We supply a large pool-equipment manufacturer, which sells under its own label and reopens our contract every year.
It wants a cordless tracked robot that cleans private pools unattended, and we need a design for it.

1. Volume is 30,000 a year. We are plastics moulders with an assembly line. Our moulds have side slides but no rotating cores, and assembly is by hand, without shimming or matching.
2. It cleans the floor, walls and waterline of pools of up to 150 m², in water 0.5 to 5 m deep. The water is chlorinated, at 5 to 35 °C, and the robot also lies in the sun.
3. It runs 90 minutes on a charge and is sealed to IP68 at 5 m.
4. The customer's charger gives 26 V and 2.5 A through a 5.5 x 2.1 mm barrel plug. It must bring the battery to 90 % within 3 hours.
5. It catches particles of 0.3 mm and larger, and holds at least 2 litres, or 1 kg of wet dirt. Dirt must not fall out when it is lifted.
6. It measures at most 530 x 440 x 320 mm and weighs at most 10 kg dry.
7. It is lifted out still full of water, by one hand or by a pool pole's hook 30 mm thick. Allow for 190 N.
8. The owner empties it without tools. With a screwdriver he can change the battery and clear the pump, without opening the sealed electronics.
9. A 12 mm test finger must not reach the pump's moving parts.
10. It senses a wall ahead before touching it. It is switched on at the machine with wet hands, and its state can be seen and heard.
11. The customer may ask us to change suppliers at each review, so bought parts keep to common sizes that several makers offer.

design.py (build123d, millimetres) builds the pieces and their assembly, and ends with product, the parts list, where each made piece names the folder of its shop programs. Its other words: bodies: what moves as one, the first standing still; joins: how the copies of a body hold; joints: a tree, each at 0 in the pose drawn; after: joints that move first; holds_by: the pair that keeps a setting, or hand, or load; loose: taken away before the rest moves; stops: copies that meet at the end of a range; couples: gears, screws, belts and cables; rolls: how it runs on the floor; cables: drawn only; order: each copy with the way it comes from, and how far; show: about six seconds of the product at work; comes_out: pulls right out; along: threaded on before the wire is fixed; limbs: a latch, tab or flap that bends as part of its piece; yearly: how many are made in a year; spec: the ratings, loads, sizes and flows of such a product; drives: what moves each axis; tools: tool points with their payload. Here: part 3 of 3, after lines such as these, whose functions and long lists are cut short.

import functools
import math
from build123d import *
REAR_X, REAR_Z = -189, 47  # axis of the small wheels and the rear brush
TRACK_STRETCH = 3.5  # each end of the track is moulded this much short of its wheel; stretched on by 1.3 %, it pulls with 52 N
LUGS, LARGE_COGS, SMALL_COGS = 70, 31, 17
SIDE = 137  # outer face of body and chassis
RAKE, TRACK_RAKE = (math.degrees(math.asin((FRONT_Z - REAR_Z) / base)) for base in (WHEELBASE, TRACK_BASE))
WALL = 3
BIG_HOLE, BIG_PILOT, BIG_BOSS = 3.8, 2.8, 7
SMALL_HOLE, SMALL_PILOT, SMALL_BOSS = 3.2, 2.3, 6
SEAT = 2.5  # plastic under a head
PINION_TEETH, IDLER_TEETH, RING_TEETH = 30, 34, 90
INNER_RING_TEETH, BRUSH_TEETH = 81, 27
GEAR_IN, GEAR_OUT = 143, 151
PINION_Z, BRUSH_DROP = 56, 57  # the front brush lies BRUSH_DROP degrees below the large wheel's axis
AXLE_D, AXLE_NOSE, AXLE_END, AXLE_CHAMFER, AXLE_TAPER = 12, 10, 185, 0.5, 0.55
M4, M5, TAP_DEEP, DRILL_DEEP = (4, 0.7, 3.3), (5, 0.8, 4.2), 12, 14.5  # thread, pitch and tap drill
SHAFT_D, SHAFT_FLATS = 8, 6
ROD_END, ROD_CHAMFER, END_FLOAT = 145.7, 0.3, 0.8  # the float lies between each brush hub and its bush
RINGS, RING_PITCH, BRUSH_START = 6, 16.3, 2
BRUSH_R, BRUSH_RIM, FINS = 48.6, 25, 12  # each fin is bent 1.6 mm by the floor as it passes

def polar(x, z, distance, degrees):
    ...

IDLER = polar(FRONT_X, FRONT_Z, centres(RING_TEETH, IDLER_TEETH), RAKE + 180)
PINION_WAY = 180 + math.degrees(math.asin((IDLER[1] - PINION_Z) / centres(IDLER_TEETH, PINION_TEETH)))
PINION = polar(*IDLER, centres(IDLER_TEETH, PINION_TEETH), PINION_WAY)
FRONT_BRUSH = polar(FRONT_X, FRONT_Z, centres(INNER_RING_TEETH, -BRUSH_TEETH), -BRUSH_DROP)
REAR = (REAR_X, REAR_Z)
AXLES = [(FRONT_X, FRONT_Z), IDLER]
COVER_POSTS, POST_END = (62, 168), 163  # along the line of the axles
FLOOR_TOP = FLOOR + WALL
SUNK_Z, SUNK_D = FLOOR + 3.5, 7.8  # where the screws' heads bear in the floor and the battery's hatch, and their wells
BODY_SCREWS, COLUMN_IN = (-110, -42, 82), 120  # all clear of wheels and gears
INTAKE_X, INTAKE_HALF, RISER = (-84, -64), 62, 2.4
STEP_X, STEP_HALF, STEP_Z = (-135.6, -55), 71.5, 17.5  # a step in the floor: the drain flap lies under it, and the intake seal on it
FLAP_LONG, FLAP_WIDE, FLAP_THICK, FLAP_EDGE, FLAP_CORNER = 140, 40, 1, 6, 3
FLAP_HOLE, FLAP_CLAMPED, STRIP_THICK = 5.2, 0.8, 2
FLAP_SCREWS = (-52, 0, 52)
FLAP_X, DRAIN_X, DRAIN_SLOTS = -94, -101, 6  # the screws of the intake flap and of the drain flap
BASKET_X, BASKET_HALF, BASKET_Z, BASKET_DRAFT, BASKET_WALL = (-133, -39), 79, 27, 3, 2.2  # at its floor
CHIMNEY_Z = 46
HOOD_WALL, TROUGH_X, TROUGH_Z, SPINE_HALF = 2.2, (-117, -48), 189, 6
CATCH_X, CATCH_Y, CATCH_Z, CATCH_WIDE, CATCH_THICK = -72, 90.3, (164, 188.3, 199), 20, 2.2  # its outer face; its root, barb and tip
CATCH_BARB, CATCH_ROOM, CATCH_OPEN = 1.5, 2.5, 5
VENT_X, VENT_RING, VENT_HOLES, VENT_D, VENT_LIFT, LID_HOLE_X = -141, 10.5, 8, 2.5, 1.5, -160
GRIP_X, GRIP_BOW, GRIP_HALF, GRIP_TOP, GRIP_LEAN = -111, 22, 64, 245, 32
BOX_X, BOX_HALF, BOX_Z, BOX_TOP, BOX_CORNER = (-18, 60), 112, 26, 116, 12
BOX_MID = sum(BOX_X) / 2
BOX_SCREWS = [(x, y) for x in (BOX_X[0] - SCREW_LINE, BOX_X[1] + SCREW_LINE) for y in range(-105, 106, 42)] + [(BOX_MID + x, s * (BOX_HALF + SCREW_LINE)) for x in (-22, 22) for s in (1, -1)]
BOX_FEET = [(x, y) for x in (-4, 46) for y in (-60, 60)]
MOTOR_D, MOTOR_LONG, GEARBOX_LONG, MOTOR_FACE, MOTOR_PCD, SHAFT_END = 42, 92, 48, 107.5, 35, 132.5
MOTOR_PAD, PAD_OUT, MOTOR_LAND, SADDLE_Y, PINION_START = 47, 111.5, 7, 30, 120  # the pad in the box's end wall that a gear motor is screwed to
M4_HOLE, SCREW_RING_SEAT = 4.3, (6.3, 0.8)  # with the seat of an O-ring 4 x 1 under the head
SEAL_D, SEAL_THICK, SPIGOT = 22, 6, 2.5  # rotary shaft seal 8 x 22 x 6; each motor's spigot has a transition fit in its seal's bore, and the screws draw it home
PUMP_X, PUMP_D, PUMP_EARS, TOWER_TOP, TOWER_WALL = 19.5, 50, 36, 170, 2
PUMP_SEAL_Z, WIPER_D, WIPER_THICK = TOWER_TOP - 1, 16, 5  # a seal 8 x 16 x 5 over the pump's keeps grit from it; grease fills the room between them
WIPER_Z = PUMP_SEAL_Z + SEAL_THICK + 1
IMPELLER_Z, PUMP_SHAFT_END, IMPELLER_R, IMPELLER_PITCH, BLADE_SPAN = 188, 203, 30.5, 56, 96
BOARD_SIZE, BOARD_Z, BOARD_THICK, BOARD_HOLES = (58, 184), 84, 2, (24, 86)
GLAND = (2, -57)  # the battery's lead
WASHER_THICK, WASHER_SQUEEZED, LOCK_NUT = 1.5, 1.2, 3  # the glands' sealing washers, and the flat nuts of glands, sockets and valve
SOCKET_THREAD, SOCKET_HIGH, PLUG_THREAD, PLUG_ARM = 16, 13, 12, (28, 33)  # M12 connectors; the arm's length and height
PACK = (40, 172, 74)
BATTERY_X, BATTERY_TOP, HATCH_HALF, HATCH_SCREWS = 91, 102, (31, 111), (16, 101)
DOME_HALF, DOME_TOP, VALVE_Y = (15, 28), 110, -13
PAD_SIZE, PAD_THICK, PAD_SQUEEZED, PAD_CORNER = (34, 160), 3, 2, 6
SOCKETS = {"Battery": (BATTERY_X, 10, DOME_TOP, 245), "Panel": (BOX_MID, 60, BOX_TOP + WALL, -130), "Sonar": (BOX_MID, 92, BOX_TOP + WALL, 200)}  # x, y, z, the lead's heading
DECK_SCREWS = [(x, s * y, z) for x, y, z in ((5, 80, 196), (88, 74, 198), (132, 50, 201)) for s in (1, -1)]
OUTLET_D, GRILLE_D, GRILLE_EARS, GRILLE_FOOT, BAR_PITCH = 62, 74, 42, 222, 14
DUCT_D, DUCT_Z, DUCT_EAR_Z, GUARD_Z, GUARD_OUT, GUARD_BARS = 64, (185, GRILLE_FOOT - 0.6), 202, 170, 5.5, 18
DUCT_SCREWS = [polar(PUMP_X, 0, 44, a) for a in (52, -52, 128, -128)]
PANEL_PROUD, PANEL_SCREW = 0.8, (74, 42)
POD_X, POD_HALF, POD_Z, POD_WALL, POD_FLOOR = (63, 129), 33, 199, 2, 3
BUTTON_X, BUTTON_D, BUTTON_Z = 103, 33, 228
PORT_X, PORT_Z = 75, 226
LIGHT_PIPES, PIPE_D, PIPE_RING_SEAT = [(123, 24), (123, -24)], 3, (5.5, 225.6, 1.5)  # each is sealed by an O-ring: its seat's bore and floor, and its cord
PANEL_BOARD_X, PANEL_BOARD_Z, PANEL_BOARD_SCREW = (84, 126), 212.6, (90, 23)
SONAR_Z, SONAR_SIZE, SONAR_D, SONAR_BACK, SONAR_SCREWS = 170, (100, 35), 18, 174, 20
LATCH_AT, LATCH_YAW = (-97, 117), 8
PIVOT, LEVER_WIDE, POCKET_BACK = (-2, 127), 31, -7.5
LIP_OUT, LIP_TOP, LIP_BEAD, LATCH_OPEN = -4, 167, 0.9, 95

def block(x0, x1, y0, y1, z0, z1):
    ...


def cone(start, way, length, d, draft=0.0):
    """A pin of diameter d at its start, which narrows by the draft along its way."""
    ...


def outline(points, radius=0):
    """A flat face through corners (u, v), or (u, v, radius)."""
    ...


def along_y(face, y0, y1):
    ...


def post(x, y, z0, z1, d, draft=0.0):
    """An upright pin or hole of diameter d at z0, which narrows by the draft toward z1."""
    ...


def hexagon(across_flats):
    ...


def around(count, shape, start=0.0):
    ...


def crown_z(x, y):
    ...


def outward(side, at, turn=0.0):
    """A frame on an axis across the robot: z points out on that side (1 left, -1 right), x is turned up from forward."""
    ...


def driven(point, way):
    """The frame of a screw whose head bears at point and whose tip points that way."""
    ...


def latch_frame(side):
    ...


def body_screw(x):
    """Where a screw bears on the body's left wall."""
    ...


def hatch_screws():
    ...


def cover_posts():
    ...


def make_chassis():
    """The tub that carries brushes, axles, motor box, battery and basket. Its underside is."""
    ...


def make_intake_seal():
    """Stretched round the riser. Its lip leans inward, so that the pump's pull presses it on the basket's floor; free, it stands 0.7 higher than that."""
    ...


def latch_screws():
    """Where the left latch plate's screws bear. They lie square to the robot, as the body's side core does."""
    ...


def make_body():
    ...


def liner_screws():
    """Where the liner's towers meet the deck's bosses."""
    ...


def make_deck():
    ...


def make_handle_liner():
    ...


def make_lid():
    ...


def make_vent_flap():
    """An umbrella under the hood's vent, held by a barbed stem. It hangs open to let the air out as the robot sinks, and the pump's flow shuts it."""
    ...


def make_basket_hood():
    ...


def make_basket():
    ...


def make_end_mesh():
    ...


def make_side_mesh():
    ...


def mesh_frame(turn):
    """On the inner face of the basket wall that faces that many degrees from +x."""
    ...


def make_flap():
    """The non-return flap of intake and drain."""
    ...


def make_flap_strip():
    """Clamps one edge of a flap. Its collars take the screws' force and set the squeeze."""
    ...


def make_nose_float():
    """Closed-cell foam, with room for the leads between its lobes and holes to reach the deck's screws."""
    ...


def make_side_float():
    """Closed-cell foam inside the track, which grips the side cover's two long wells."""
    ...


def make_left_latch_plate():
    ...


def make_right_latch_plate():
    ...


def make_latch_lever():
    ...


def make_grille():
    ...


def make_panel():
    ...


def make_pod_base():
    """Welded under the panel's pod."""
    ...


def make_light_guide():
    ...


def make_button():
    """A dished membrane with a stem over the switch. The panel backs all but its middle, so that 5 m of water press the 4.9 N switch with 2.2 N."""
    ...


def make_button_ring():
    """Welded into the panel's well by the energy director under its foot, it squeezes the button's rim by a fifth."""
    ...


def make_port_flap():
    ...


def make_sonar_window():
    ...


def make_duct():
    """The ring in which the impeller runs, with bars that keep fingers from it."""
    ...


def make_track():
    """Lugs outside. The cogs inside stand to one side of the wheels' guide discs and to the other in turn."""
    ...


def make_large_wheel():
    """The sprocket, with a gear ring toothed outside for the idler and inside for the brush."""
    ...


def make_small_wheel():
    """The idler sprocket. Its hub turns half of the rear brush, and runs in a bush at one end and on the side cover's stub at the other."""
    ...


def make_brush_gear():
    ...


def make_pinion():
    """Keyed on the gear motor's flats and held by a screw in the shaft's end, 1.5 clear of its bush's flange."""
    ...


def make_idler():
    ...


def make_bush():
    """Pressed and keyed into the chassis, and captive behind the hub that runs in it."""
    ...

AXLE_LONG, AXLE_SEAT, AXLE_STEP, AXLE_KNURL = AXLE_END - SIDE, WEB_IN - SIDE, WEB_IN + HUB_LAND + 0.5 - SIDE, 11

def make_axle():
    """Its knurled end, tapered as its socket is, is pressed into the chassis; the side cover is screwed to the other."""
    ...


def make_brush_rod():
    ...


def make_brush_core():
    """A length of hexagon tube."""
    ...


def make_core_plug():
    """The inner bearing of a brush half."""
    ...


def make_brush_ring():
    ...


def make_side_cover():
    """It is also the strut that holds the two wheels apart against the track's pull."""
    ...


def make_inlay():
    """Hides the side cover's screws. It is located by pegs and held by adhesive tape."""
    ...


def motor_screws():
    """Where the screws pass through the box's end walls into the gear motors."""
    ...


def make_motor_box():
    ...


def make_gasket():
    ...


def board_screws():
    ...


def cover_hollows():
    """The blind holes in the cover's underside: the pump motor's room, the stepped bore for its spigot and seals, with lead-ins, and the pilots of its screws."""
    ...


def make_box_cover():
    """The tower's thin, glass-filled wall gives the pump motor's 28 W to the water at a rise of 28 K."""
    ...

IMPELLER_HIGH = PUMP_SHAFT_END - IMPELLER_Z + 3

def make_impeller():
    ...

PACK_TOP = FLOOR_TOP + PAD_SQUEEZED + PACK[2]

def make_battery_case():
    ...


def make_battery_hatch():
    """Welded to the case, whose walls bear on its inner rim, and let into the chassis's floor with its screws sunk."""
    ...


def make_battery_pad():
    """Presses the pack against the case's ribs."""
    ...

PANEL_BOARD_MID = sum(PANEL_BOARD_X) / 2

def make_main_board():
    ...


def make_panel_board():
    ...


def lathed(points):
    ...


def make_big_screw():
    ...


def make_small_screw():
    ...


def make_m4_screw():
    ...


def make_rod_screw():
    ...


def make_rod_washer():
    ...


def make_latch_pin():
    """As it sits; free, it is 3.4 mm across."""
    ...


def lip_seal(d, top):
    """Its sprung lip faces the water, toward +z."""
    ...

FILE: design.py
def make_shaft_seal():
    return lip_seal(SEAL_D, SEAL_THICK)


def make_wiper_seal():
    return lip_seal(WIPER_D, WIPER_THICK)


def o_ring(bore, cord):
    with BuildPart() as ring:
        Torus((bore + cord) / 2, cord / 2)
    return ring.part


def make_screw_ring():
    return o_ring(4, 1)


def make_pipe_ring():
    return o_ring(PIPE_D, PIPE_RING_SEAT[2])


def thin_nut(across_flats, bore, high):
    with BuildPart() as nut:
        with BuildSketch():
            add(hexagon(across_flats))
            Circle(bore / 2, mode=Mode.SUBTRACT)
        extrude(amount=high)
    return nut.part


def gland(thread, cable_d, cap_d, high):
    r, bore, cap = thread / 2, cable_d / 2, cap_d / 2
    with BuildPart() as body:
        add([lathed([(bore, -8), (r, -8), (r, 3), (r - 0.2, 3), (r - 0.2, 5.5), (cap, 5.5), (cap, high - 6), (cap - 0.5, high - 4.8), (r - 0.2, high), (bore, high)]), thin_nut(thread + 3, cable_d + 2, 3.5)])
    return body.part


def make_battery_gland():
    return gland(16, 9, 21.2, 25)


def make_panel_gland():
    return gland(12, 6, 16.7, 22)


def sealing_washer(thread):
    return lathed([(thread / 2, 0), (thread / 2 + 2, 0), (thread / 2 + 2, WASHER_THICK), (thread / 2, WASHER_THICK)])


def make_m16_washer():
    return sealing_washer(16)


def make_m12_washer():
    return sealing_washer(12)


def make_m16_nut():
    return thin_nut(19, 16, LOCK_NUT)


def make_m12_nut():
    return thin_nut(15, 12, LOCK_NUT)


def make_relief_valve():
    """Its collar holds an O-ring, and bears on z = 0."""
    with BuildPart() as valve:
        add([lathed([(0, -7), (6, -7), (6, 1), (7.5, 1), (7.5, 7), (6.5, 8), (0, 8)]), thin_nut(17, 10, 4)])
    return valve.part


def make_m12_socket():
    """Its collar holds an O-ring, and bears on z = 0."""
    r, bore = SOCKET_THREAD / 2, PLUG_THREAD / 2
    with BuildPart() as socket:
        add([lathed([(0, -8), (r, -8), (r, 1), (7.5, 1), (7.5, SOCKET_HIGH), (bore, SOCKET_HIGH), (bore, SOCKET_HIGH - 9), (0, SOCKET_HIGH - 9)]), thin_nut(19, 14, 3)])
    return socket.part


def make_m12_plug():
    """Moulded on its lead, at an angle; it is screwed home by its ring."""
    r, (long, high) = PLUG_THREAD / 2, PLUG_ARM
    with BuildPart() as plug:
        add(lathed([(0, SOCKET_HIGH - 7), (r, SOCKET_HIGH - 7), (r, SOCKET_HIGH), (7.5, SOCKET_HIGH), (7.5, 23), (7, 23), (7, high + 5.5), (5.5, high + 7), (0, high + 7)]))
        add(cone((0, 0, high), (1, 0, 0), long, 12.6, 2))
    return plug.part


def make_gap_filler():
    """Carries the pump motor's heat to the tower, round which the pumped water flows."""
    with BuildPart() as filler:
        add(cover_hollows()[0] & block(-50, 90, -50, 50, BOX_TOP + 2, TOWER_TOP - 6))
        add(post(PUMP_X, 0, BOX_TOP, TOWER_TOP, PUMP_D), mode=Mode.SUBTRACT)
    return filler.part


def make_charge_socket():
    return lathed([(0, -13), (3.25, -13), (3.25, -8), (4, -8), (4, 0), (5, 0), (5, 2), (2.8, 2), (2.8, -7), (1, -7), (1, 1), (0, 1)])


def make_socket_nut():
    return thin_nut(13, 8, 4)


def spigot(z):
    r = SEAL_D / 2 - 0.02
    return [(r, z), (r, z + SPIGOT - 0.4), (r - 0.4, z + SPIGOT), (SHAFT_D / 2 + 0.03, z + SPIGOT)]


def make_gear_motor():
    """A short 42 mm brushless motor with its commutation board, on a three-stage planetary gearbox; its face is on z = 0."""
    r = MOTOR_D / 2
    with BuildPart() as motor:
        add(lathed([(0, -MOTOR_LONG), (r - 3, -MOTOR_LONG), (r - 3, 6 - MOTOR_LONG), (r - 0.6, 6 - MOTOR_LONG), (r - 0.6, -GEARBOX_LONG), (r, -GEARBOX_LONG), (r, -0.5), (r - 0.5, 0),
                    *spigot(0), (SHAFT_D / 2 + 0.03, -14), (0, -14)]))
        add(around(4, post(MOTOR_PCD / 2, 0, 0, -10, 4), 45), mode=Mode.SUBTRACT)
    return motor.part


def motor_shaft(start, flat, end):
    """Its end is chamfered and its flats run out in ramps, which spares the seal's lip."""
    r, x = SHAFT_D / 2, SHAFT_FLATS / 2
    with BuildPart() as shaft:
        add(lathed([(0, start), (r, start), (r, end - 1.5), (r - 0.7, end), (0, end)]))
        add(around(2, along_y(outline([(x, end), (x, flat), (r + 1, flat - 5), (r + 1, end)]), -r, r)), mode=Mode.SUBTRACT)
        add(post(0, 0, end, end - 10, 4), mode=Mode.SUBTRACT)
    return shaft.part


def make_gear_motor_shaft():
    return motor_shaft(-13.9, PINION_START - 0.5 - MOTOR_FACE, SHAFT_END - MOTOR_FACE)


def make_pump_motor():
    """A brushless motor with two ball bearings, a spigot, and a flange with two ears; the flange's top is on z = 0."""
    r, top = PUMP_D / 2, PUMP_SEAL_Z - SPIGOT - BOX_TOP
    with BuildPart() as motor:
        add(lathed([(0, -5), (r - 4, -5), (r, -2.5), (r, top - 2), (r - 2, top), *spigot(top), (SHAFT_D / 2 + 0.03, 4), (0, 4)]))
        with BuildSketch():
            SlotCenterToCenter(2 * PUMP_EARS, 11, rotation=90)
            with Locations((0, PUMP_EARS), (0, -PUMP_EARS)):
                Circle(BIG_HOLE / 2, mode=Mode.SUBTRACT)
        extrude(amount=-SEAT)
    return motor.part


def make_pump_rotor():
    return motor_shaft(4.1, IMPELLER_Z - 1 - BOX_TOP, PUMP_SHAFT_END - BOX_TOP)


def make_battery_pack():
    with BuildPart() as pack:
        with BuildSketch():
            RectangleRounded(*PACK[:2], 9)
        extrude(amount=PACK[2])
    return pack.part


def make_sonar():
    """A potted transducer with two ears; their front is on z = 0."""
    with BuildPart() as sonar:
        add(lathed([(0, -12), (SONAR_D / 2, -12), (SONAR_D / 2, 11), (SONAR_D / 2 - 1, 12), (0, 12)]))
        with BuildSketch():
            SlotCenterToCenter(2 * SONAR_SCREWS, 10)
            with Locations((SONAR_SCREWS, 0), (-SONAR_SCREWS, 0)):
                Circle(SMALL_HOLE / 2, mode=Mode.SUBTRACT)
        extrude(amount=-2)
    return sonar.part


# ---- Places ----
SIDES = {"left": 1, "right": -1}
UP, DOWN = (0, 0, 1), (0, 0, -1)


def meshing(tooth, teeth, way, mate):
    """How far a gear with mate teeth is turned, whose axis lies that way from a gear with a tooth at the angle tooth."""
    return way + 180 - (0.5 - (way - tooth) * teeth / 360) * 360 / mate


def astride(turn, teeth):
    """That turn of a brush's wheel, moved on by whole teeth until two fins stand astride on the floor."""
    return min((turn + 360 * k / teeth for k in range(teeth)), key=lambda angle: abs(math.remainder(angle + 90 - 180 / FINS, 360 / FINS)))


IDLER_TURN = meshing(RAKE, RING_TEETH, RAKE + 180, IDLER_TEETH)
PINION_TURN = meshing(IDLER_TURN, IDLER_TEETH, PINION_WAY, PINION_TEETH)
BRUSH_TURN = astride(-BRUSH_DROP + (BRUSH_DROP + RAKE) * INNER_RING_TEETH / BRUSH_TEETH, BRUSH_TEETH)
REAR_TURN = astride(RAKE + 180, SMALL_COGS)
FLAP_FRAMES = [Pos(FLAP_X, 0, CHIMNEY_Z), Pos(DRAIN_X, 0, STEP_Z) * Rot(0, 180, 0)]
BRUSHES = [(end, name, side, at, turn) for end, at, turn in (("front", FRONT_BRUSH, BRUSH_TURN), ("rear", REAR, REAR_TURN)) for name, side in SIDES.items()]


def on_both(at, turn=0.0, out=0.0):
    return [outward(side, at, turn) * Pos(0, 0, out) for side in SIDES.values()]


def motor_frames():
    return [outward(side, PINION, 90 + 90 * side) * Pos(0, 0, MOTOR_FACE) for side in SIDES.values()]


def brush_frames(out):
    return [outward(side, at, turn) * Pos(0, 0, out) for end, name, side, at, turn in BRUSHES]


def small_screws():
    """Every 2.9 mm screw, by what it holds."""
    x, y = PANEL_BOARD_SCREW
    pair = lambda x, y, z, way: [driven((x, s * y, z), way) for s in (1, -1)]
    return {"main board": [driven((*at, BOARD_Z), UP) for at in board_screws()],
            "panel board": pair(x, y, PANEL_BOARD_Z, UP),
            "panel": pair(*PANEL_SCREW, crown_z(*PANEL_SCREW) + 0.1, DOWN),
            "grille": pair(PUMP_X, GRILLE_EARS, GRILLE_FOOT + 4, DOWN),
            "duct": [driven((*at, DUCT_EAR_Z), UP) for at in DUCT_SCREWS],
            "liner": [driven((x, y, z - 2), UP) for x, y, z in liner_screws()],
            "sonar": pair(SONAR_BACK - 2, SONAR_SCREWS, SONAR_Z, (1, 0, 0)),
            **{name + " latch": [driven((p.X, side * p.Y, p.Z), (0, -side, 0)) for p in latch_screws()] for name, side in SIDES.items()},
            "drain flap": [driven((DRAIN_X, y, STEP_Z - FLAP_CLAMPED - STRIP_THICK), UP) for y in FLAP_SCREWS],
            "intake flap": [driven((FLAP_X, y, CHIMNEY_Z + FLAP_CLAMPED + STRIP_THICK), DOWN) for y in FLAP_SCREWS]}


def big_screws():
    """Every 3.5 mm screw, by what it holds."""
    return {"box cover": [driven((*at, BOX_TOP + WALL), DOWN) for at in BOX_SCREWS],
            "pump motor": [driven((PUMP_X, s * PUMP_EARS, BOX_TOP - SEAT), UP) for s in (1, -1)],
            "box": [driven((*at, SUNK_Z), UP) for at in BOX_FEET],
            "battery": [driven((*at, SUNK_Z), UP) for at in hatch_screws()],
            "deck": [driven((x, y, z - SEAT), UP) for x, y, z in DECK_SCREWS],
            **{name + " body": [driven((x, side * y, z), (0, -side, 0)) for x, y, z in map(body_screw, BODY_SCREWS)] for name, side in SIDES.items()},
            **{name + " cover": [outward(side, at) * Pos(0, 0, POST_END + SEAT) for at in cover_posts()] for name, side in SIDES.items()}}


def m4_screws():
    return {**{name + " motor": [outward(side, at) * Pos(0, 0, PAD_OUT) for at in motor_screws()] for name, side in SIDES.items()},
            **{name + " pinion": [at] for name, at in zip(SIDES, on_both(PINION, out=SHAFT_END + SEAT))},
            **{name + " cover": [outward(side, at) * Pos(0, 0, AXLE_END + SEAT) for at in AXLES] for name, side in SIDES.items()},
            "impeller": [Pos(PUMP_X, 0, IMPELLER_Z + IMPELLER_HIGH)]}


BATTERY_GLAND, PANEL_GLAND, VALVE = Pos(*GLAND, BOX_TOP + WALL), driven((BUTTON_X, 0, POD_Z - POD_FLOOR), UP), Pos(BATTERY_X, VALVE_Y, DOME_TOP)  # on their walls' wet faces


def socket_frame(name):
    x, y, z, heading = SOCKETS[name]
    return Pos(x, y, z) * Rot(0, 0, heading)


def copies(piece, places):
    return [at * piece for at in places]


def every(groups):
    return [at for places in groups.values() for at in places]


if __name__ == "__main__":
    assembly = Compound(children=[
        Location() * make_chassis(),  # Chassis-1
        Location() * make_body(),  # Body-1
        Location() * make_deck(),  # Deck-1
        Location() * make_handle_liner(),  # Handle liner-1
        Location() * make_lid(),  # Lid-1
        Location() * make_vent_flap(),  # Vent flap-1
        Location() * make_basket(),  # Basket-1
        Location() * make_basket_hood(),  # Basket hood-1
        *copies(make_end_mesh(), map(mesh_frame, (0, 180))),  # End mesh
        *copies(make_side_mesh(), map(mesh_frame, (90, 270))),  # Side mesh
        *copies(make_flap(), FLAP_FRAMES),  # Flap
        *copies(make_flap_strip(), FLAP_FRAMES),  # Flap strip
        Location() * make_intake_seal(),  # Intake seal-1
        Location() * make_nose_float(),  # Nose float-1
        *copies(make_side_float(), on_both(REAR, RAKE)),  # Side float
        latch_frame(1) * make_left_latch_plate(),  # Left latch plate-1
        latch_frame(-1) * make_right_latch_plate(),  # Right latch plate-1
        *copies(make_latch_lever(), [latch_frame(1), latch_frame(-1) * Rot(0, 0, 180)]),  # Latch lever
        *copies(make_latch_pin(), [latch_frame(s) * Pos(-18, s * PIVOT[0], PIVOT[1]) * Rot(0, 90, 0) for s in (1, -1)]),  # Latch pin
        Location() * make_grille(),  # Grille-1
        Location() * make_duct(),  # Duct-1
        Location() * make_panel(),  # Panel-1
        Location() * make_pod_base(),  # Pod base-1
        Location() * make_light_guide(),  # Light guide-1
        *copies(make_pipe_ring(), [Pos(*at, PIPE_RING_SEAT[1] + PIPE_RING_SEAT[2] / 2) for at in LIGHT_PIPES]),  # Pipe ring
        Pos(BUTTON_X, 0, BUTTON_Z) * make_button(),  # Button-1
        Pos(BUTTON_X, 0, BUTTON_Z) * make_button_ring(),  # Button ring-1
        Location() * make_port_flap(),  # Port flap-1
        Pos(PORT_X, 0, PORT_Z) * make_charge_socket(),  # Charge socket-1
        Pos(PORT_X, 0, PORT_Z - 6) * make_socket_nut(),  # Socket nut-1
        Pos(PANEL_BOARD_MID, 0, PANEL_BOARD_Z) * make_panel_board(),  # Panel board-1
        Location() * make_sonar_window(),  # Sonar window-1
        Plane.YZ.location * Pos(0, SONAR_Z, SONAR_BACK) * make_sonar(),  # Sonar-1
        *copies(make_track(), on_both((REAR_X + TRACK_STRETCH, REAR_Z), TRACK_RAKE)),  # Track
        *copies(make_large_wheel(), on_both(AXLES[0], RAKE)),  # Large wheel
        *copies(make_small_wheel(), on_both(REAR, REAR_TURN)),  # Small wheel
        *copies(make_idler(), on_both(IDLER, IDLER_TURN)),  # Idler
        *copies(make_pinion(), on_both(PINION, PINION_TURN)),  # Pinion
        *copies(make_brush_gear(), on_both(FRONT_BRUSH, BRUSH_TURN)),  # Brush gear
        *copies(make_axle(), [at for axis in AXLES for at in on_both(axis, out=SIDE)]),  # Axle
        *copies(make_bush(), [at for axis in (FRONT_BRUSH, REAR, PINION) for at in on_both(axis)]),  # Bush
        *copies(make_side_cover(), on_both(REAR, RAKE)),  # Side cover
        *copies(make_inlay(), on_both(REAR, RAKE)),  # Inlay
        *copies(make_brush_core(), brush_frames(BRUSH_START)),  # Brush core
        *copies(make_core_plug(), brush_frames(BRUSH_START)),  # Core plug
        *copies(make_brush_ring(), [at * Pos(0, 0, (k + 0.5) * RING_PITCH) for at in brush_frames(BRUSH_START) for k in range(RINGS)]),  # Brush ring
        *copies(make_brush_rod(), [outward(1, at) for at in (FRONT_BRUSH, REAR)]),  # Brush rod
        *copies(make_rod_washer(), brush_frames(ROD_END)),  # Rod washer
        *copies(make_rod_screw(), brush_frames(ROD_END + 1)),  # Rod screw
        Location() * make_motor_box(),  # Motor box-1
        Location() * make_box_cover(),  # Box cover-1
        Location() * make_gasket(),  # Gasket-1
        *copies(make_gear_motor(), motor_frames()),  # Gear motor
        *copies(make_gear_motor_shaft(), on_both(PINION, PINION_TURN, MOTOR_FACE)),  # Gear motor shaft
        Pos(PUMP_X, 0, BOX_TOP) * make_pump_motor(),  # Pump motor-1
        Pos(PUMP_X, 0, BOX_TOP) * make_pump_rotor(),  # Pump rotor-1
        Location() * make_gap_filler(),  # Gap filler-1
        Pos(PUMP_X, 0, IMPELLER_Z) * make_impeller(),  # Impeller-1
        *copies(make_shaft_seal(), [*on_both(PINION, out=MOTOR_FACE + SPIGOT), Pos(PUMP_X, 0, PUMP_SEAL_Z)]),  # Shaft seal
        Pos(PUMP_X, 0, WIPER_Z) * make_wiper_seal(),  # Wiper seal-1
        *copies(make_screw_ring(), [at * Pos(0, 0, -SCREW_RING_SEAT[1] / 2) for name in SIDES for at in m4_screws()[name + " motor"]]),  # Screw ring
        Pos(BOX_MID, 0, BOARD_Z) * Rot(0, 0, 90) * make_main_board(),  # Main board-1
        Location() * make_battery_case(),  # Battery case-1
        Location() * make_battery_hatch(),  # Battery hatch-1
        Pos(BATTERY_X, 0, FLOOR_TOP) * make_battery_pad(),  # Battery pad-1
        Pos(BATTERY_X, 0, FLOOR_TOP + PAD_SQUEEZED) * make_battery_pack(),  # Battery pack-1
        socket_frame("Battery") * make_m12_socket(),  # Battery socket-1
        socket_frame("Battery") * make_m12_plug(),  # Battery plug-1
        socket_frame("Panel") * make_m12_socket(),  # Panel socket-1
        socket_frame("Panel") * make_m12_plug(),  # Panel plug-1
        socket_frame("Sonar") * make_m12_socket(),  # Sonar socket-1
        socket_frame("Sonar") * make_m12_plug(),  # Sonar plug-1
        VALVE * make_relief_valve(),  # Relief valve-1
        BATTERY_GLAND * Pos(0, 0, WASHER_SQUEEZED) * make_battery_gland(),  # Battery gland-1
        PANEL_GLAND * Pos(0, 0, WASHER_SQUEEZED) * make_panel_gland(),  # Panel gland-1
        BATTERY_GLAND * make_m16_washer(),  # M16 washer-1
        PANEL_GLAND * make_m12_washer(),  # M12 washer-1
        *copies(make_m16_nut(), [at * Pos(0, 0, -WALL - LOCK_NUT) for at in (*map(socket_frame, SOCKETS), BATTERY_GLAND)]),  # M16 nut
        *copies(make_m12_nut(), [VALVE * Pos(0, 0, -WALL - LOCK_NUT), PANEL_GLAND * Pos(0, 0, -POD_FLOOR - LOCK_NUT)]),  # M12 nut
        *copies(make_small_screw(), every(small_screws())),  # Small screw
        *copies(make_big_screw(), every(big_screws())),  # Big screw
        *copies(make_m4_screw(), every(m4_screws())),  # M4 screw
    ])


# ---- The product ----
def numbered(piece, groups):
    """The names of each group's copies."""
    names, count = {}, 0
    for group, places in groups.items():
        names[group], count = [f"{piece}-{count + k + 1}" for k in range(len(places))], count + len(places)
    return names


SMALL, BIG, METRIC = numbered("Small screw", small_screws()), numbered("Big screw", big_screws()), numbered("M4 screw", m4_screws())
GREY, DARK, BLACK = "#c9c7cd plastic", "#3c3d40 plastic", "#1c1c1e plastic"
GEAR_MOTOR = "brushless gear motor 24 V 16 W with commutation board and tacho, 42 mm planetary gearbox 51:1, 70 rpm 1.3 N m, 8 mm shaft with two flats"
PUMP_MOTOR = "brushless pump motor 19 to 25 V 100 W with commutation board and speed control, 2800 rpm 0.26 N m"


def made(name, material, finish, **more):
    return name, {"folder": name.lower().replace(" ", "_"), "material": material, "finish": finish, **more}


def tapped(thread, start, end):
    return {"male": False, "d": thread[0], "pitch": thread[1], "from": list(start), "to": list(end)}


def outer(thread, start, end):
    return {**tapped(thread, start, end), "male": True}


def connector(name, kind):
    """An M12 socket (IEC 61076-2) for a 16 mm hole, and its plug. Each lead has a coding of its own."""
    mouth, mounting, coupling = (0, 0, SOCKET_HIGH), (SOCKET_THREAD, 1.5), (PLUG_THREAD, 1)
    return [(name + " socket", {"bought": f"M12 panel socket IP68 with O-ring, {kind}", "finish": "stainless steel", "material": "stainless steel 316", "grams": 18,
                                "threads": [outer(mounting, (0, 0, 0), (0, 0, -8)), tapped(coupling, mouth, (0, 0, SOCKET_HIGH - 9))]}),
            (name + " plug", {"bought": f"M12 angled plug IP68, {kind}", "finish": "black plastic", "grams": 14, "threads": [outer(coupling, mouth, (0, 0, SOCKET_HIGH - 7))]})]


def put(names, way=None, travel=40, **more):
    return {"put": [names] if isinstance(names, str) else names, **({"from": list(way), "travel": travel} if way else {}), **more}


def group(name, *steps):
    return {"group": name, "steps": list(steps)}


def rings(k):
    return [f"Brush ring-{k * RINGS + i + 1}" for i in range(RINGS)]


def hinge(name, at, axis=(0, 1, 0), **more):
    return {"name": name, "type": "hinge", "on": "frame", "moves": name, "at": list(at), "axis": list(axis), **more}


def latch_way(side, x, y):
    """A direction in a latch's frame, y outward."""
    return list((Rot(0, 0, side * LATCH_YAW) * Pos(x, side * y)).position)


def cable(d, finish, *stops):
    """A lead in the frame through points (x, y, z, direction). Where a point has no direction, it runs smoothly between its neighbours."""
    p = [Vector(stop[:3]) for stop in stops]
    ways = [Vector(stop[3]) if len(stop) > 3 else (p[k] - p[k - 1]).normalized() + (p[k + 1] - p[k]).normalized() for k, stop in enumerate(stops)]
    return {"d": d, "finish": finish, "through": [["frame", [round(v, 1) for v in at], [round(v, 2) for v in way.normalized()]] for at, way in zip(p, ways)]}


def on_main_board(name, dx=0.0, dy=0.0):
    """Where a lead ends in its plug on the main board."""
    u, v = PLUGS[name]
    return BOX_MID - v + dx, u + dy, BOARD_Z + BOARD_THICK + 8, DOWN


def at_plug(name, sense):
    """Where a lead leaves (1) or enters (-1) its plug's arm."""
    at = socket_frame(name)
    end = (at * Pos(PLUG_ARM[0], 0, PLUG_ARM[1])).position
    return *end, tuple(at.x_axis.direction * sense)


def tail(d, finish, start, end):
    """Wires from under the box's cover to a plug on the main board: down, up and down again, in two half circles."""
    at, span = Vector(*start[:2], PLUG_TOP), Vector(end[0] - start[0], end[1] - start[1], 0)
    stops = [(*(at + span * k / 4 + Vector(UP) * rise * span.length / 4), way) for k, (rise, way) in enumerate(((0, DOWN), (-1, span), (0, UP), (1, span), (0, DOWN)))]
    return cable(d, finish, (*start, DOWN), *stops, end)


# Plugs on the main board: along it (the robot's y) and across it (to the rear).
PLUGS = {"battery": (-85, 0), "panel": (26, -22), "sonar": (58, -22), "pump": (-28, -22), "left": (18, 23), "right": (-18, 23)}
PLUG_TOP, PLUG_PINS = BOARD_Z + BOARD_THICK + 16.5, [3.96 * (1.5 - k) for k in range(4)]  # of a four-way JST VH
CORES = ("red rubber", "black rubber", "yellow rubber", "white rubber")
PANEL_PLUGS = {"socket": -16, "lead": 12}  # along the panel board, on its underside
N = list(enumerate(SIDES.items(), 1))
PLACES = {"wheel": AXLES[0], "idler": IDLER, "pinion": PINION, "front brush": FRONT_BRUSH, "rear brush": REAR}
FLAP_LEAF = [[FLAP_EDGE, -FLAP_LONG, -1], [FLAP_WIDE, FLAP_LONG, 2]]
LID_UP = {"left latch": LATCH_OPEN, "right latch": LATCH_OPEN}
CATCHES_IN = {"left catch": CATCH_OPEN, "right catch": CATCH_OPEN}

product = {
    "name": "Cordless tracked pool cleaner",
    "yearly": 30000,
    "pieces": dict([
        made("Chassis", "ASA", GREY), made("Body", "ASA", GREY), made("Deck", "ASA", GREY), made("Handle liner", "ASA", GREY),
        made("Lid", "PC", "clear"), made("Vent flap", "silicone", "#3c3d40 rubber"),  # the lid is tinted smoke grey
        made("Basket", "ABS", BLACK), made("Basket hood", "ABS", "#2e2e31 plastic"),
        made("End mesh", "fabric", "white fabric"), made("Side mesh", "fabric", "white fabric"),  # polyester mesh of 250 microns, drawn as a closed sheet

        made("Flap", "silicone", "#3c3d40 rubber"), made("Flap strip", "ABS", BLACK), made("Intake seal", "silicone", "#3c3d40 rubber"),
        made("Nose float", "foam", "black foam"), made("Side float", "foam", "black foam"), made("Battery pad", "foam", "black foam"),  # the floats are EPP of 60 g a litre
        made("Left latch plate", "ASA", GREY), made("Right latch plate", "ASA", GREY), made("Latch lever", "acetal (POM)", "#dededc plastic"),
        made("Grille", "ASA", "#2e2e31 plastic"), made("Duct", "ABS", BLACK),
        made("Panel", "PC", "#48494c plastic"), made("Pod base", "PC", "#48494c plastic"), made("Light guide", "PC", "#1d6fd0 plastic"),
        made("Button", "silicone", "#48494c rubber"), made("Button ring", "PC", "#48494c plastic"), made("Port flap", "silicone", "#48494c rubber"),
        made("Panel board", "FR4", "green"), made("Main board", "FR4", "green"), made("Sonar window", "PC", DARK),
        made("Track", "TPU", "#262628 rubber"),  # a polyether grade of Shore A 85
        made("Large wheel", "acetal (POM)", BLACK), made("Small wheel", "acetal (POM)", BLACK),
        *(made(name, "acetal (POM)", "white plastic") for name in ("Idler", "Pinion", "Brush gear")),  # the water lubricates them; nylon would swell in it and jam
        made("Axle", "stainless steel 316", "stainless steel", threads=[tapped(M4, (0, 0, AXLE_LONG), (0, 0, AXLE_LONG - TAP_DEEP))]),
        made("Bush", "HDPE", "white plastic"), made("Side cover", "ASA", GREY), made("Inlay", "ASA", DARK),
        made("Brush core", "PVC", DARK), made("Core plug", "acetal (POM)", BLACK),
        made("Brush ring", "TPE", "#1f2426 plastic"),
        made("Brush rod", "stainless steel 316", "stainless steel", threads=[tapped(M5, (0, 0, s * ROD_END), (0, 0, s * (ROD_END - TAP_DEEP))) for s in (1, -1)]),
        made("Motor box", "PC-ABS V0", BLACK), made("Box cover", "PP-GF30", BLACK), made("Gasket", "silicone", "#c04a28 rubber"),
        made("Impeller", "PA6-GF30", BLACK), made("Battery case", "PC-ABS V0", BLACK), made("Battery hatch", "PC-ABS V0", BLACK),
        ("Gear motor", {"bought": GEAR_MOTOR, "material": "steel", "finish": "zinc steel", "grams": 560,
                        "threads": [tapped(M4, (*at, 0), (*at, -10)) for at in (polar(0, 0, MOTOR_PCD / 2, 45 + 90 * k) for k in range(4))]}),
        ("Gear motor shaft", {"bought": GEAR_MOTOR, "material": "stainless steel 316", "finish": "stainless steel", "grams": 17,
                              "threads": [tapped(M4, (0, 0, SHAFT_END - MOTOR_FACE), (0, 0, SHAFT_END - MOTOR_FACE - 10))]}),
        ("Pump motor", {"bought": PUMP_MOTOR, "material": "steel", "finish": "blackened steel", "grams": 520}),
        ("Pump rotor", {"bought": PUMP_MOTOR, "material": "stainless steel 316", "finish": "stainless steel", "grams": 33,
                        "threads": [tapped(M4, (0, 0, PUMP_SHAFT_END - BOX_TOP), (0, 0, PUMP_SHAFT_END - BOX_TOP - 10))]}),
        ("Battery pack", {"bought": "Li-ion battery pack 6S3P 21.6 V 7.8 Ah with protection board and thermistor", "finish": "#2a63b8 plastic", "grams": 1100}),
        ("Sonar", {"bought": "potted ultrasonic range sensor 3.3 V 20 mA", "finish": "black plastic", "grams": 20}),
        ("Shaft seal", {"bought": "pressure rotary shaft seal 8x22x6, double lip, 5 bar at 3000 rpm", "material": "rubber FKM", "finish": "black rubber", "grams": 4}),
        ("Wiper seal", {"bought": "rotary shaft seal 8x16x5, double lip", "material": "rubber FKM", "finish": "black rubber", "grams": 2}),
        ("Screw ring", {"bought": "ORING 4x1", "material": "rubber EPDM"}), ("Pipe ring", {"bought": "ORING 3x1.5", "material": "rubber EPDM"}),
        ("Latch pin", {"bought": "light slotted spring pin DIN 7346 3x36", "material": "stainless spring steel 301", "finish": "stainless steel", "grams": 0.6}),
        ("Gap filler", {"bought": "two-part silicone gap filler, 2 W/m K", "material": "silicone", "finish": "#d9a0a8 rubber", "grams": 28}),
        ("Charge socket", {"bought": "JACK 5.5x2.1"}), ("Socket nut", {"bought": "ISO4035 M8x1"}),  # the sealed kind, with an O-ring under its collar
        *connector("Battery", "T-coded, 4 poles, 12 A"), *connector("Panel", "A-coded, 12 poles, 1.5 A"), *connector("Sonar", "A-coded, 4 poles"),
        ("Battery gland", {"bought": "GLAND M16"}), ("Panel gland", {"bought": "GLAND M12"}),
        *((f"M{d} washer", {"bought": f"flat sealing washer for cable gland M{d}, {WASHER_THICK} thick", "material": "rubber EPDM", "finish": "black rubber", "grams": 0.2}) for d in (16, 12)),
        *((f"M{d} nut", {"bought": f"flat lock nut M{d}x1.5, {d + 3} across flats", "material": "brass C360", "finish": "chrome", "grams": grams,
                         "threads": [tapped((d, 1.5), (0, 0, LOCK_NUT), (0, 0, 0))]}) for d, grams in ((16, 3), (12, 2))),
        ("Relief valve", {"bought": "pressure relief valve M12x1.5 IP68 with O-ring, opens outward at 0.3 bar", "finish": "black plastic", "grams": 3,
                          "threads": [outer((12, 1.5), (0, 0, 0), (0, 0, -7))]}),
        *((name, {"bought": size, "material": "stainless steel 316", "finish": "stainless steel"}) for name, size in (
            ("Small screw", "TAPPING 2.9x9.5"), ("Big screw", "TAPPING 3.5x13"), ("M4 screw", "ISO7045 M4x10"),
            ("Rod screw", "ISO7380 M5x10"), ("Rod washer", "ISO7089 M5"))),
    ]),
    "bodies": {
        "frame": ["Chassis-1"],
        **{f"{name} wheel": [f"Large wheel-{n}"] for n, (name, side) in N},
        **{f"{name} idler": [f"Idler-{n}"] for n, (name, side) in N},
        **{f"{name} pinion": [f"Pinion-{n}", f"Gear motor shaft-{n}", *METRIC[name + " pinion"]] for n, (name, side) in N},
        # Each rod floats in both halves of its brush; it is counted with the left one
        **{f"{name} {end} brush": [f"{'Brush gear' if end == 'front' else 'Small wheel'}-{k % 2 + 1}", f"Brush core-{k + 1}", f"Core plug-{k + 1}", *rings(k),
                                   *([f"Brush rod-{k // 2 + 1}", *(f"Rod {part}-{k + i}" for part in ("washer", "screw") for i in (1, 2))] if side > 0 else [])]
           for k, (end, name, side, at, turn) in enumerate(BRUSHES)},
        "impeller": ["Impeller-1", "Pump rotor-1", *METRIC["impeller"]],
        **{f"{name} latch": [f"Latch lever-{n}"] for n, (name, side) in N},
        "lid": ["Lid-1"],
        "hood": ["Basket hood-1", "Vent flap-1"],
        "basket": ["Basket-1", "End mesh-1", "End mesh-2", "Side mesh-1", "Side mesh-2", "Flap-1", "Flap strip-1", *SMALL["intake flap"]],
    },
    "joins": [
        *([f"Axle-{k}", "Chassis-1", "press"] for k in range(1, 5)), *([f"Bush-{k}", "Chassis-1", "press"] for k in range(1, 7)),
        *([f"Inlay-{n}", f"Side cover-{n}", "glue"] for n in (1, 2)), ["Nose float-1", "Body-1", "glue"], ["Battery pad-1", "Battery hatch-1", "glue"],  # adhesive tape
        *([f"Side float-{n}", f"Side cover-{n}", "press"] for n in (1, 2)),
        *([name, f"Brush core-{k + 1}", "press"] for k in range(4) for name in (f"Core plug-{k + 1}", *rings(k))),
        ["Shaft seal-1", "Motor box-1", "press"], ["Shaft seal-2", "Motor box-1", "press"], ["Shaft seal-3", "Box cover-1", "press"], ["Wiper seal-1", "Box cover-1", "press"],
        ["Latch pin-1", "Left latch plate-1", "press"], ["Latch pin-2", "Right latch plate-1", "press"],
        ["Vent flap-1", "Basket hood-1", "snap"], ["Intake seal-1", "Chassis-1", "press"],
        *([f"{which} mesh-{n}", "Basket-1", "overmould"] for which in ("End", "Side") for n in (1, 2)),
        ["Light guide-1", "Panel-1", "glue"], ["Sonar window-1", "Body-1", "glue"],
        ["Port flap-1", "Panel-1", "press"],  # by its tether; the plug is pulled out to charge
        ["Button ring-1", "Panel-1", "weld"], ["Pod base-1", "Panel-1", "weld"], ["Battery hatch-1", "Battery case-1", "weld"],  # by ultrasound
        ["Gap filler-1", "Pump motor-1", "glue"],  # it cures in place, shut in by the tower, and only clings
        # Thread locker. The M4 screws of impeller and side covers, which the owner undoes, have a nylon patch instead
        *([f"Rod screw-{k + 1}", f"Brush rod-{k // 2 + 1}", "glue"] for k in range(4)),
        *([screw, f"{part}-{n}", "glue"] for n, (name, side) in N for part, key in (("Gear motor", " motor"), ("Gear motor shaft", " pinion")) for screw in METRIC[name + key]),
    ],
    "joints": [
        *(hinge(f"{name} {part}", (x, side * GEAR_OUT, z)) for name, side in SIDES.items() for part, (x, z) in PLACES.items()),
        hinge("impeller", (PUMP_X, 0, IMPELLER_Z), UP),
        *(hinge(f"{name} latch", (latch_frame(side) * Pos(0, side * PIVOT[0], PIVOT[1])).position, latch_way(side, -side, 0), range=[0, LATCH_OPEN],
                holds_by=[f"Latch lever-{n}", "Lid-1"]) for n, (name, side) in N),
        {"name": "lid", "type": "slide", "on": "frame", "moves": "lid", "at": [VENT_X, 0, GRIP_TOP], "axis": list(UP), "range": [0, 260], "loose": True, "holds_by": "hand", "after": LID_UP},
        {"name": "basket", "type": "slide", "on": "frame", "moves": "basket", "at": [sum(BASKET_X) / 2, 0, BASKET_Z], "axis": list(UP), "range": [0, 220], "comes_out": True, "holds_by": "hand",
         "after": {**LID_UP, "lid": 260}},
        {"name": "hood", "type": "slide", "on": "basket", "moves": "hood", "at": [CATCH_X, 0, TROUGH_Z], "axis": list(UP), "range": [0, 60], "comes_out": True,
         "holds_by": "hand", "after": {**LID_UP, "lid": 260, **CATCHES_IN}},
    ],
    "limbs": [{"name": "intake flap", "of": "Flap-1", "box": FLAP_LEAF, "at": [FLAP_X + FLAP_EDGE, 0, CHIMNEY_Z + FLAP_THICK], "axis": [0, -1, 0], "range": [0, 60]},
              {"name": "drain flap", "of": "Flap-2", "box": FLAP_LEAF, "at": [DRAIN_X - FLAP_EDGE, 0, STEP_Z - FLAP_THICK], "axis": [0, -1, 0],
               "range": [0, 30]},  # to the floor; it opens wide when the robot hangs
              *({"name": f"{name} catch", "of": "Basket-1", "at": [CATCH_X, side * (CATCH_Y - CATCH_THICK / 2), CATCH_Z[0] + 1], "axis": [side, 0, 0], "range": [0, CATCH_OPEN],
                 "box": [[CATCH_X - CATCH_WIDE, side * CATCH_Y - 3, CATCH_Z[0] + 3], [CATCH_X + CATCH_WIDE, side * CATCH_Y + 3, CATCH_Z[2] + 1]]} for name, side in SIDES.items()),
              {"name": "port flap", "of": "Port flap-1", "box": [[55, -25, 220], [90, 9, 245]], "at": [PORT_X, 9, crown_z(PORT_X, 9) + 3.8], "axis": [-1, 0, 0], "range": [0, 110]}],
    "stops": [{"joint": f"{name} latch", "at": LATCH_OPEN, "between": [f"Latch lever-{n}", f"{name.title()} latch plate-1"]} for n, (name, side) in N],
    "couples": [couple for n, (name, side) in N for couple in (
        {"follows": f"{name} idler", "drive": f"{name} wheel", "ratio": -RING_TEETH / IDLER_TEETH, "between": [f"Idler-{n}", f"Large wheel-{n}"]},
        {"follows": f"{name} pinion", "drive": f"{name} idler", "ratio": -IDLER_TEETH / PINION_TEETH, "between": [f"Pinion-{n}", f"Idler-{n}"]},
        {"follows": f"{name} front brush", "drive": f"{name} wheel", "ratio": INNER_RING_TEETH / BRUSH_TEETH, "between": [f"Brush gear-{n}", f"Large wheel-{n}"]},
        {"follows": f"{name} rear brush", "drive": f"{name} wheel", "between": [f"Small wheel-{n}", f"Large wheel-{n}"], "belt": f"Track-{n}"})],
    # 1.3 N m at 70 rpm through 3:1 gives 3.5 N m at 23 rpm, which is 11 m a minute; the commutation boards' limit of 2 A gives 6 N m.
    # The impeller takes 0.22 N m for 300 litres a minute at 8 kPa, and its jet presses the robot on the wall with 11 N; the motor holds its speed down to 19 V.
    "drives": [*({"joint": f"{name} wheel", "by": [f"Gear motor-{n}", f"Gear motor shaft-{n}"], "rated": 3.5, "peak": 6, "speed": 140} for n, (name, side) in N),
               {"joint": "impeller", "by": ["Pump motor-1", "Pump rotor-1"], "rated": 0.26, "peak": 0.5, "speed": 16800}],
    "tools": [{"on": "Basket-1", "at": [sum(BASKET_X) / 2, 0, 80], "payload_kg": 1}],
    # Rails: 21.6 V (19 to 25.2), 8.3 A at most, from the pack through its protection and the 10 A fuse F1; from it the drives' rail behind the switch Q1,
    # and 3.3 V, 0.5 A from the converter U2, which the on/off controller U4 enables. The charge socket's 26 V, 2.5 A go through the 4 A fuse F2 to the charger U3.
    # Left and right gear motor: drives' rail, held to 2 A by their own commutation boards; speed, way and tacho at U1; five cores each, to J3 and J4.
    # Pump motor: drives' rail, 4.3 A; speed and tacho at U1; four cores to J2.
    # Sonar: 3.3 V, 20 mA, to U1's serial port; four cores to J6. Battery: plus, minus, charge and thermistor; four cores of 1.5 mm2 to J1.
    # U1 stops all drives at the button, at a stall, when the box is hot, and when the pump's tacho shows that it runs dry. Q1 also opens without U1:
    # with the charger plugged in, and when the button is held for 3 s.
    "cables": [
        # The battery's lead is 360 long, to unplug it under the robot; those of panel and sonar are 340 and 315, to plug them in under the lifted shell
        cable(8.5, "black rubber", at_plug("Battery", 1), (55, -41, 147), (-3, -82, 146), (7, -121, 130), (54, -122, 128), (70, -79, 154), (61, -63, 168),
              (37, -55, 177), (12, -56, 168), (*GLAND, BOX_TOP + 29, DOWN), (*GLAND, BOX_TOP - 3, DOWN)),
        cable(5.5, "black rubber", (BUTTON_X, 0, PANEL_BOARD_Z - 1, DOWN), (BUTTON_X, 0, POD_Z - 25, DOWN), (96, 2, 158), (56, 14, 148), (51, 66, 131),
              (46, 99, 131), (22, 118, 139), (-15, 102, 145), (-25, 61, 126), (-25, 39, 131), (-13, 30, 145), at_plug("Panel", -1)),
        cable(4, "black rubber", (SONAR_BACK - 12, 0, SONAR_Z, (-1, 0, 0)), (117, 6, 165), (85, 21, 161), (69, 50, 158), (61, 93, 152), (41, 118, 143), (-5, 123, 128),
              (-26, 96, 140), (-21, 84, 148), at_plug("Sonar", -1)),
        # Inside the battery's case, two cores in each loop
        *(cable(2.2, colour, *((BATTERY_X + s * x, y, PACK_TOP + z, (s * way[0], *way[1:])) for x, y, z, way in (
            (2, -2, 0, (0, -1, 0.3)), (2, -18, 2, (0, -1, 0)), (10, -26, 2, (1, 0, 0)), (18, -18, 2, (0, 1, 0)),
            (18, 17, 2, (0, 1, 0)), (10, 25, 2, (-1, 0, 0)), (2, 17, 3, (0, -1, 0.2)), (2, 10, 11, UP))))
          for s, colour in zip((1, -1), CORES)),
        # Inside the motor box
        *(tail(2.4, colour, (GLAND[0] + pin / 2, GLAND[1], BOX_TOP - 3), on_main_board("battery", pin)) for pin, colour in zip(PLUG_PINS, CORES)),
        *(tail(1.8, colour, (PUMP_X + 2, -10 - pin, BOX_TOP - 5), on_main_board("pump", 0, -pin)) for pin, colour in zip(PLUG_PINS, CORES)),
        *(tail(3.2, "grey rubber", (*SOCKETS[name][:2], BOX_TOP - 5), on_main_board(name.lower())) for name in ("Panel", "Sonar")),
        *(cable(4, "grey rubber", (PINION[0], side * (MOTOR_FACE - MOTOR_LONG), PINION_Z, (0, -side, 0)), (33, side * 2.5, PINION_Z, (1, 0, 0)),  # with slack to lift the cover with its board
                *((x, side * y, z) for x, y, z in ((50, 8, 48), (46, 22, 36), (21, 26, 32), (-5, 25, 41), (-11, 46, 65), (-10, 59, 96), (-5, 37, 113))), on_main_board(name))
          for name, side in SIDES.items()),
        *(cable(1.6, colour, (PORT_X, y, PORT_Z - 13, DOWN), (PORT_X + 7, y, POD_Z + 2, (1, 0, 0)), (PANEL_BOARD_MID + PANEL_PLUGS["socket"], y, PANEL_BOARD_Z - 5, UP))
          for y, colour in zip((-2, 2), CORES)),
    ],
    "order": [
        group("pump cover", put("Box cover-1"), put("Wiper seal-1", DOWN, 120), put("Shaft seal-3", DOWN, 120), put(["M16 washer-1", "Panel socket-1", "Sonar socket-1"], UP),
              put("Battery gland-1", UP), put(["M16 nut-2", "M16 nut-3", "M16 nut-4"], DOWN), put(["Pump motor-1", "Pump rotor-1"], DOWN, 120), put(BIG["pump motor"], DOWN),
              put("Gap filler-1", in_place="poured"), put("Main board-1", DOWN), put(SMALL["main board"], DOWN)),  # the leads are plugged in at the board's edges
        group("motor unit", put("Motor box-1"),
              *(step for n, (name, side) in N for step in (
                  put([f"Gear motor-{n}", f"Gear motor shaft-{n}"], path=[[0, -26 * side, 0], [0, 0, 100]]), put([f"Screw ring-{4 * n - k}" for k in range(4)], (0, side, 0)),
                  put(METRIC[name + " motor"], (0, side, 0)), put(f"Shaft seal-{n}", (0, side, 0)))),
              put("Gasket-1", UP), put("@pump cover", UP), put(BIG["box cover"], UP), put("Impeller-1", UP), put(METRIC["impeller"], UP)),
        group("hatch", put("Battery hatch-1"), put("Battery pad-1", UP)),
        group("battery", put("Battery case-1"), put(["Battery socket-1", "Relief valve-1"], UP), put(["M16 nut-1", "M12 nut-1"], DOWN, 110), put("Battery pack-1", DOWN, 100),
              put("@hatch", DOWN), put("Battery plug-1", UP)),
        group("pod base", put("Pod base-1"), put("M12 washer-1", DOWN), put("Panel gland-1", DOWN), put("M12 nut-2", UP)),
        group("panel", put("Panel-1"), put(["Pipe ring-1", "Pipe ring-2"], UP), put(["Light guide-1", "Button-1", "Charge socket-1"], UP), put("Button ring-1", UP),
              put("Socket nut-1", DOWN), put("Port flap-1", UP), put("Panel board-1", DOWN), put(SMALL["panel board"], DOWN), put("@pod base", DOWN)),
        group("top", put("Deck-1"), put("Handle liner-1", DOWN, 120), put(SMALL["liner"], DOWN, 80), put("Duct-1", DOWN, 80), put(SMALL["duct"], DOWN, 60),
              put("@panel", UP, 120), put(SMALL["panel"], UP), put("Grille-1", UP), put(SMALL["grille"], UP)),
        *(group(f"{name} latch", put(f"{name.title()} latch plate-1"), put(f"Latch lever-{n}", latch_way(side, 0, 1)), put(f"Latch pin-{n}", latch_way(side, -1, 0), 60)) for n, (name, side) in N),
        group("shell", put("Body-1"), put("Sonar window-1", (1, 0, 0), 70), put("Sonar-1", (-1, 0, 0)), put(SMALL["sonar"], (-1, 0, 0)),
              put("@top", UP, 80), put("Nose float-1", DOWN, 160), put(BIG["deck"], DOWN, 160)),
        *(group(f"{name} {end} roller", put(f"Brush core-{k + 1}"), put(f"Core plug-{k + 1}", (0, -side, 0)), *(put(ring, (0, side, 0), 110) for ring in rings(k)))
          for k, (end, name, side, at, turn) in enumerate(BRUSHES)),
        group("hood", put("Basket hood-1"), put("Vent flap-1", DOWN, 80)),
        group("filter", put(["End mesh-1", "End mesh-2", "Side mesh-1", "Side mesh-2"]), put("Basket-1", DOWN, 180),  # in the mould
              put("Flap-1", UP, 160), put("Flap strip-1", UP, 160), put(SMALL["intake flap"], UP, 160), put("@hood", UP, 60)),
        *(group(f"{name} cover", put(f"Side cover-{n}"), put(f"Side float-{n}", (0, -side, 0), 70)) for n, (name, side) in N),
        put("Chassis-1"),
        *(put([f"Axle-{n}", f"Axle-{n + 2}", f"Bush-{n}", f"Bush-{n + 2}", f"Bush-{n + 4}"], (0, side, 0)) for n, (name, side) in N),
        put("Flap-2", DOWN), put("Flap strip-2", DOWN), put(SMALL["drain flap"], DOWN), put("Intake seal-1", UP, 100),
        put("@motor unit", UP, 140), put(BIG["box"], DOWN), put("@battery", DOWN, 130), put(BIG["battery"], DOWN),
        put(["Panel plug-1", "Sonar plug-1"], UP),  # with the shell held 180 over the chassis, which their leads' loops allow
        put("@shell", UP, 180), *(put(BIG[name + " body"], (0, side, 0)) for name, side in SIDES.items()),
        *(put(f"@{name} {end} roller", DOWN, 100) for end, name, side, at, turn in BRUSHES),
        *(put([f"Brush gear-{n}", f"Small wheel-{n}", f"Pinion-{n}"], (0, side, 0), 120) for n, (name, side) in N),
        put(["Brush rod-1", "Brush rod-2"], (0, 1, 0), 340),
        *(put(item, (0, side, 0), 60) for n, (name, side) in N for item in (
            [f"Rod washer-{n}", f"Rod washer-{n + 2}"], [f"Rod screw-{n}", f"Rod screw-{n + 2}", *METRIC[name + " pinion"]], f"Idler-{n}", f"Large wheel-{n}", f"Track-{n}",
            f"@{name} cover", [*METRIC[name + " cover"], *BIG[name + " cover"]], f"Inlay-{n}")),
        put("@filter", UP, 220),
        put("Lid-1", UP, 90),
        # Each latch is hooked over the lid's bead and swung down into its seat
        *(step for name, side in SIDES.items() for step in (
            put(f"@{name} latch", path=[[0, 1.2 * side, 1.6], [0, 40 * side, 0]],
                turn={"at": list((latch_frame(side) * Pos(0, side * (LIP_OUT - 3.3), LIP_TOP)).position), "axis": latch_way(side, side, 0), "angle": 15}),
            put(SMALL[name + " latch"], (0, side, 0)))),
    ],
    "rolls": {"along": [1, 0, 0], "wheels": [[f"{name} wheel", f"Large wheel-{n}"] for n, (name, side) in N]},
    "show": [{"light": True, "move": {"intake flap": 45}, "seconds": 0.4},
             {"move": {"roll": 420, "impeller": 2160}, "seconds": 2.3, "steady": True},
             {"move": {"roll": 180, "impeller": 3420}, "seconds": 1.3, "steady": True},
             {"move": {**LID_UP, "intake flap": 0}, "seconds": 0.5}, {"move": {"lid": 260}, "seconds": 0.7}, {"move": {"basket": 150}, "seconds": 0.7},
             {"move": CATCHES_IN, "seconds": 0.2}, {"move": {"hood": 55}, "seconds": 0.5}],
    "spec": {
        "size": [476, 396, 287],
        "grams": 8500,
        "volts": 21.6, "watts": 180, "ip": 68, "run_hours": 1.5,
        "flows": [{"of": "water", "bar": 0.08, "in": [sum(INTAKE_X) / 2, 0, FLOOR_TOP], "out": [PUMP_X, 0, GRILLE_FOOT + 4], "open": {"intake flap": 60}, "bore": 8}],
        "loads": [{"on": "Deck-1", "newtons": 190, "way": [0.7, 0, 0.7], "at": [200, 0, 284]}, {"in": "Motor box-1", "bar": 0.5}, {"in": "Battery case-1", "bar": 0.5}],  # lifted full of water; 5 m deep
    },
}
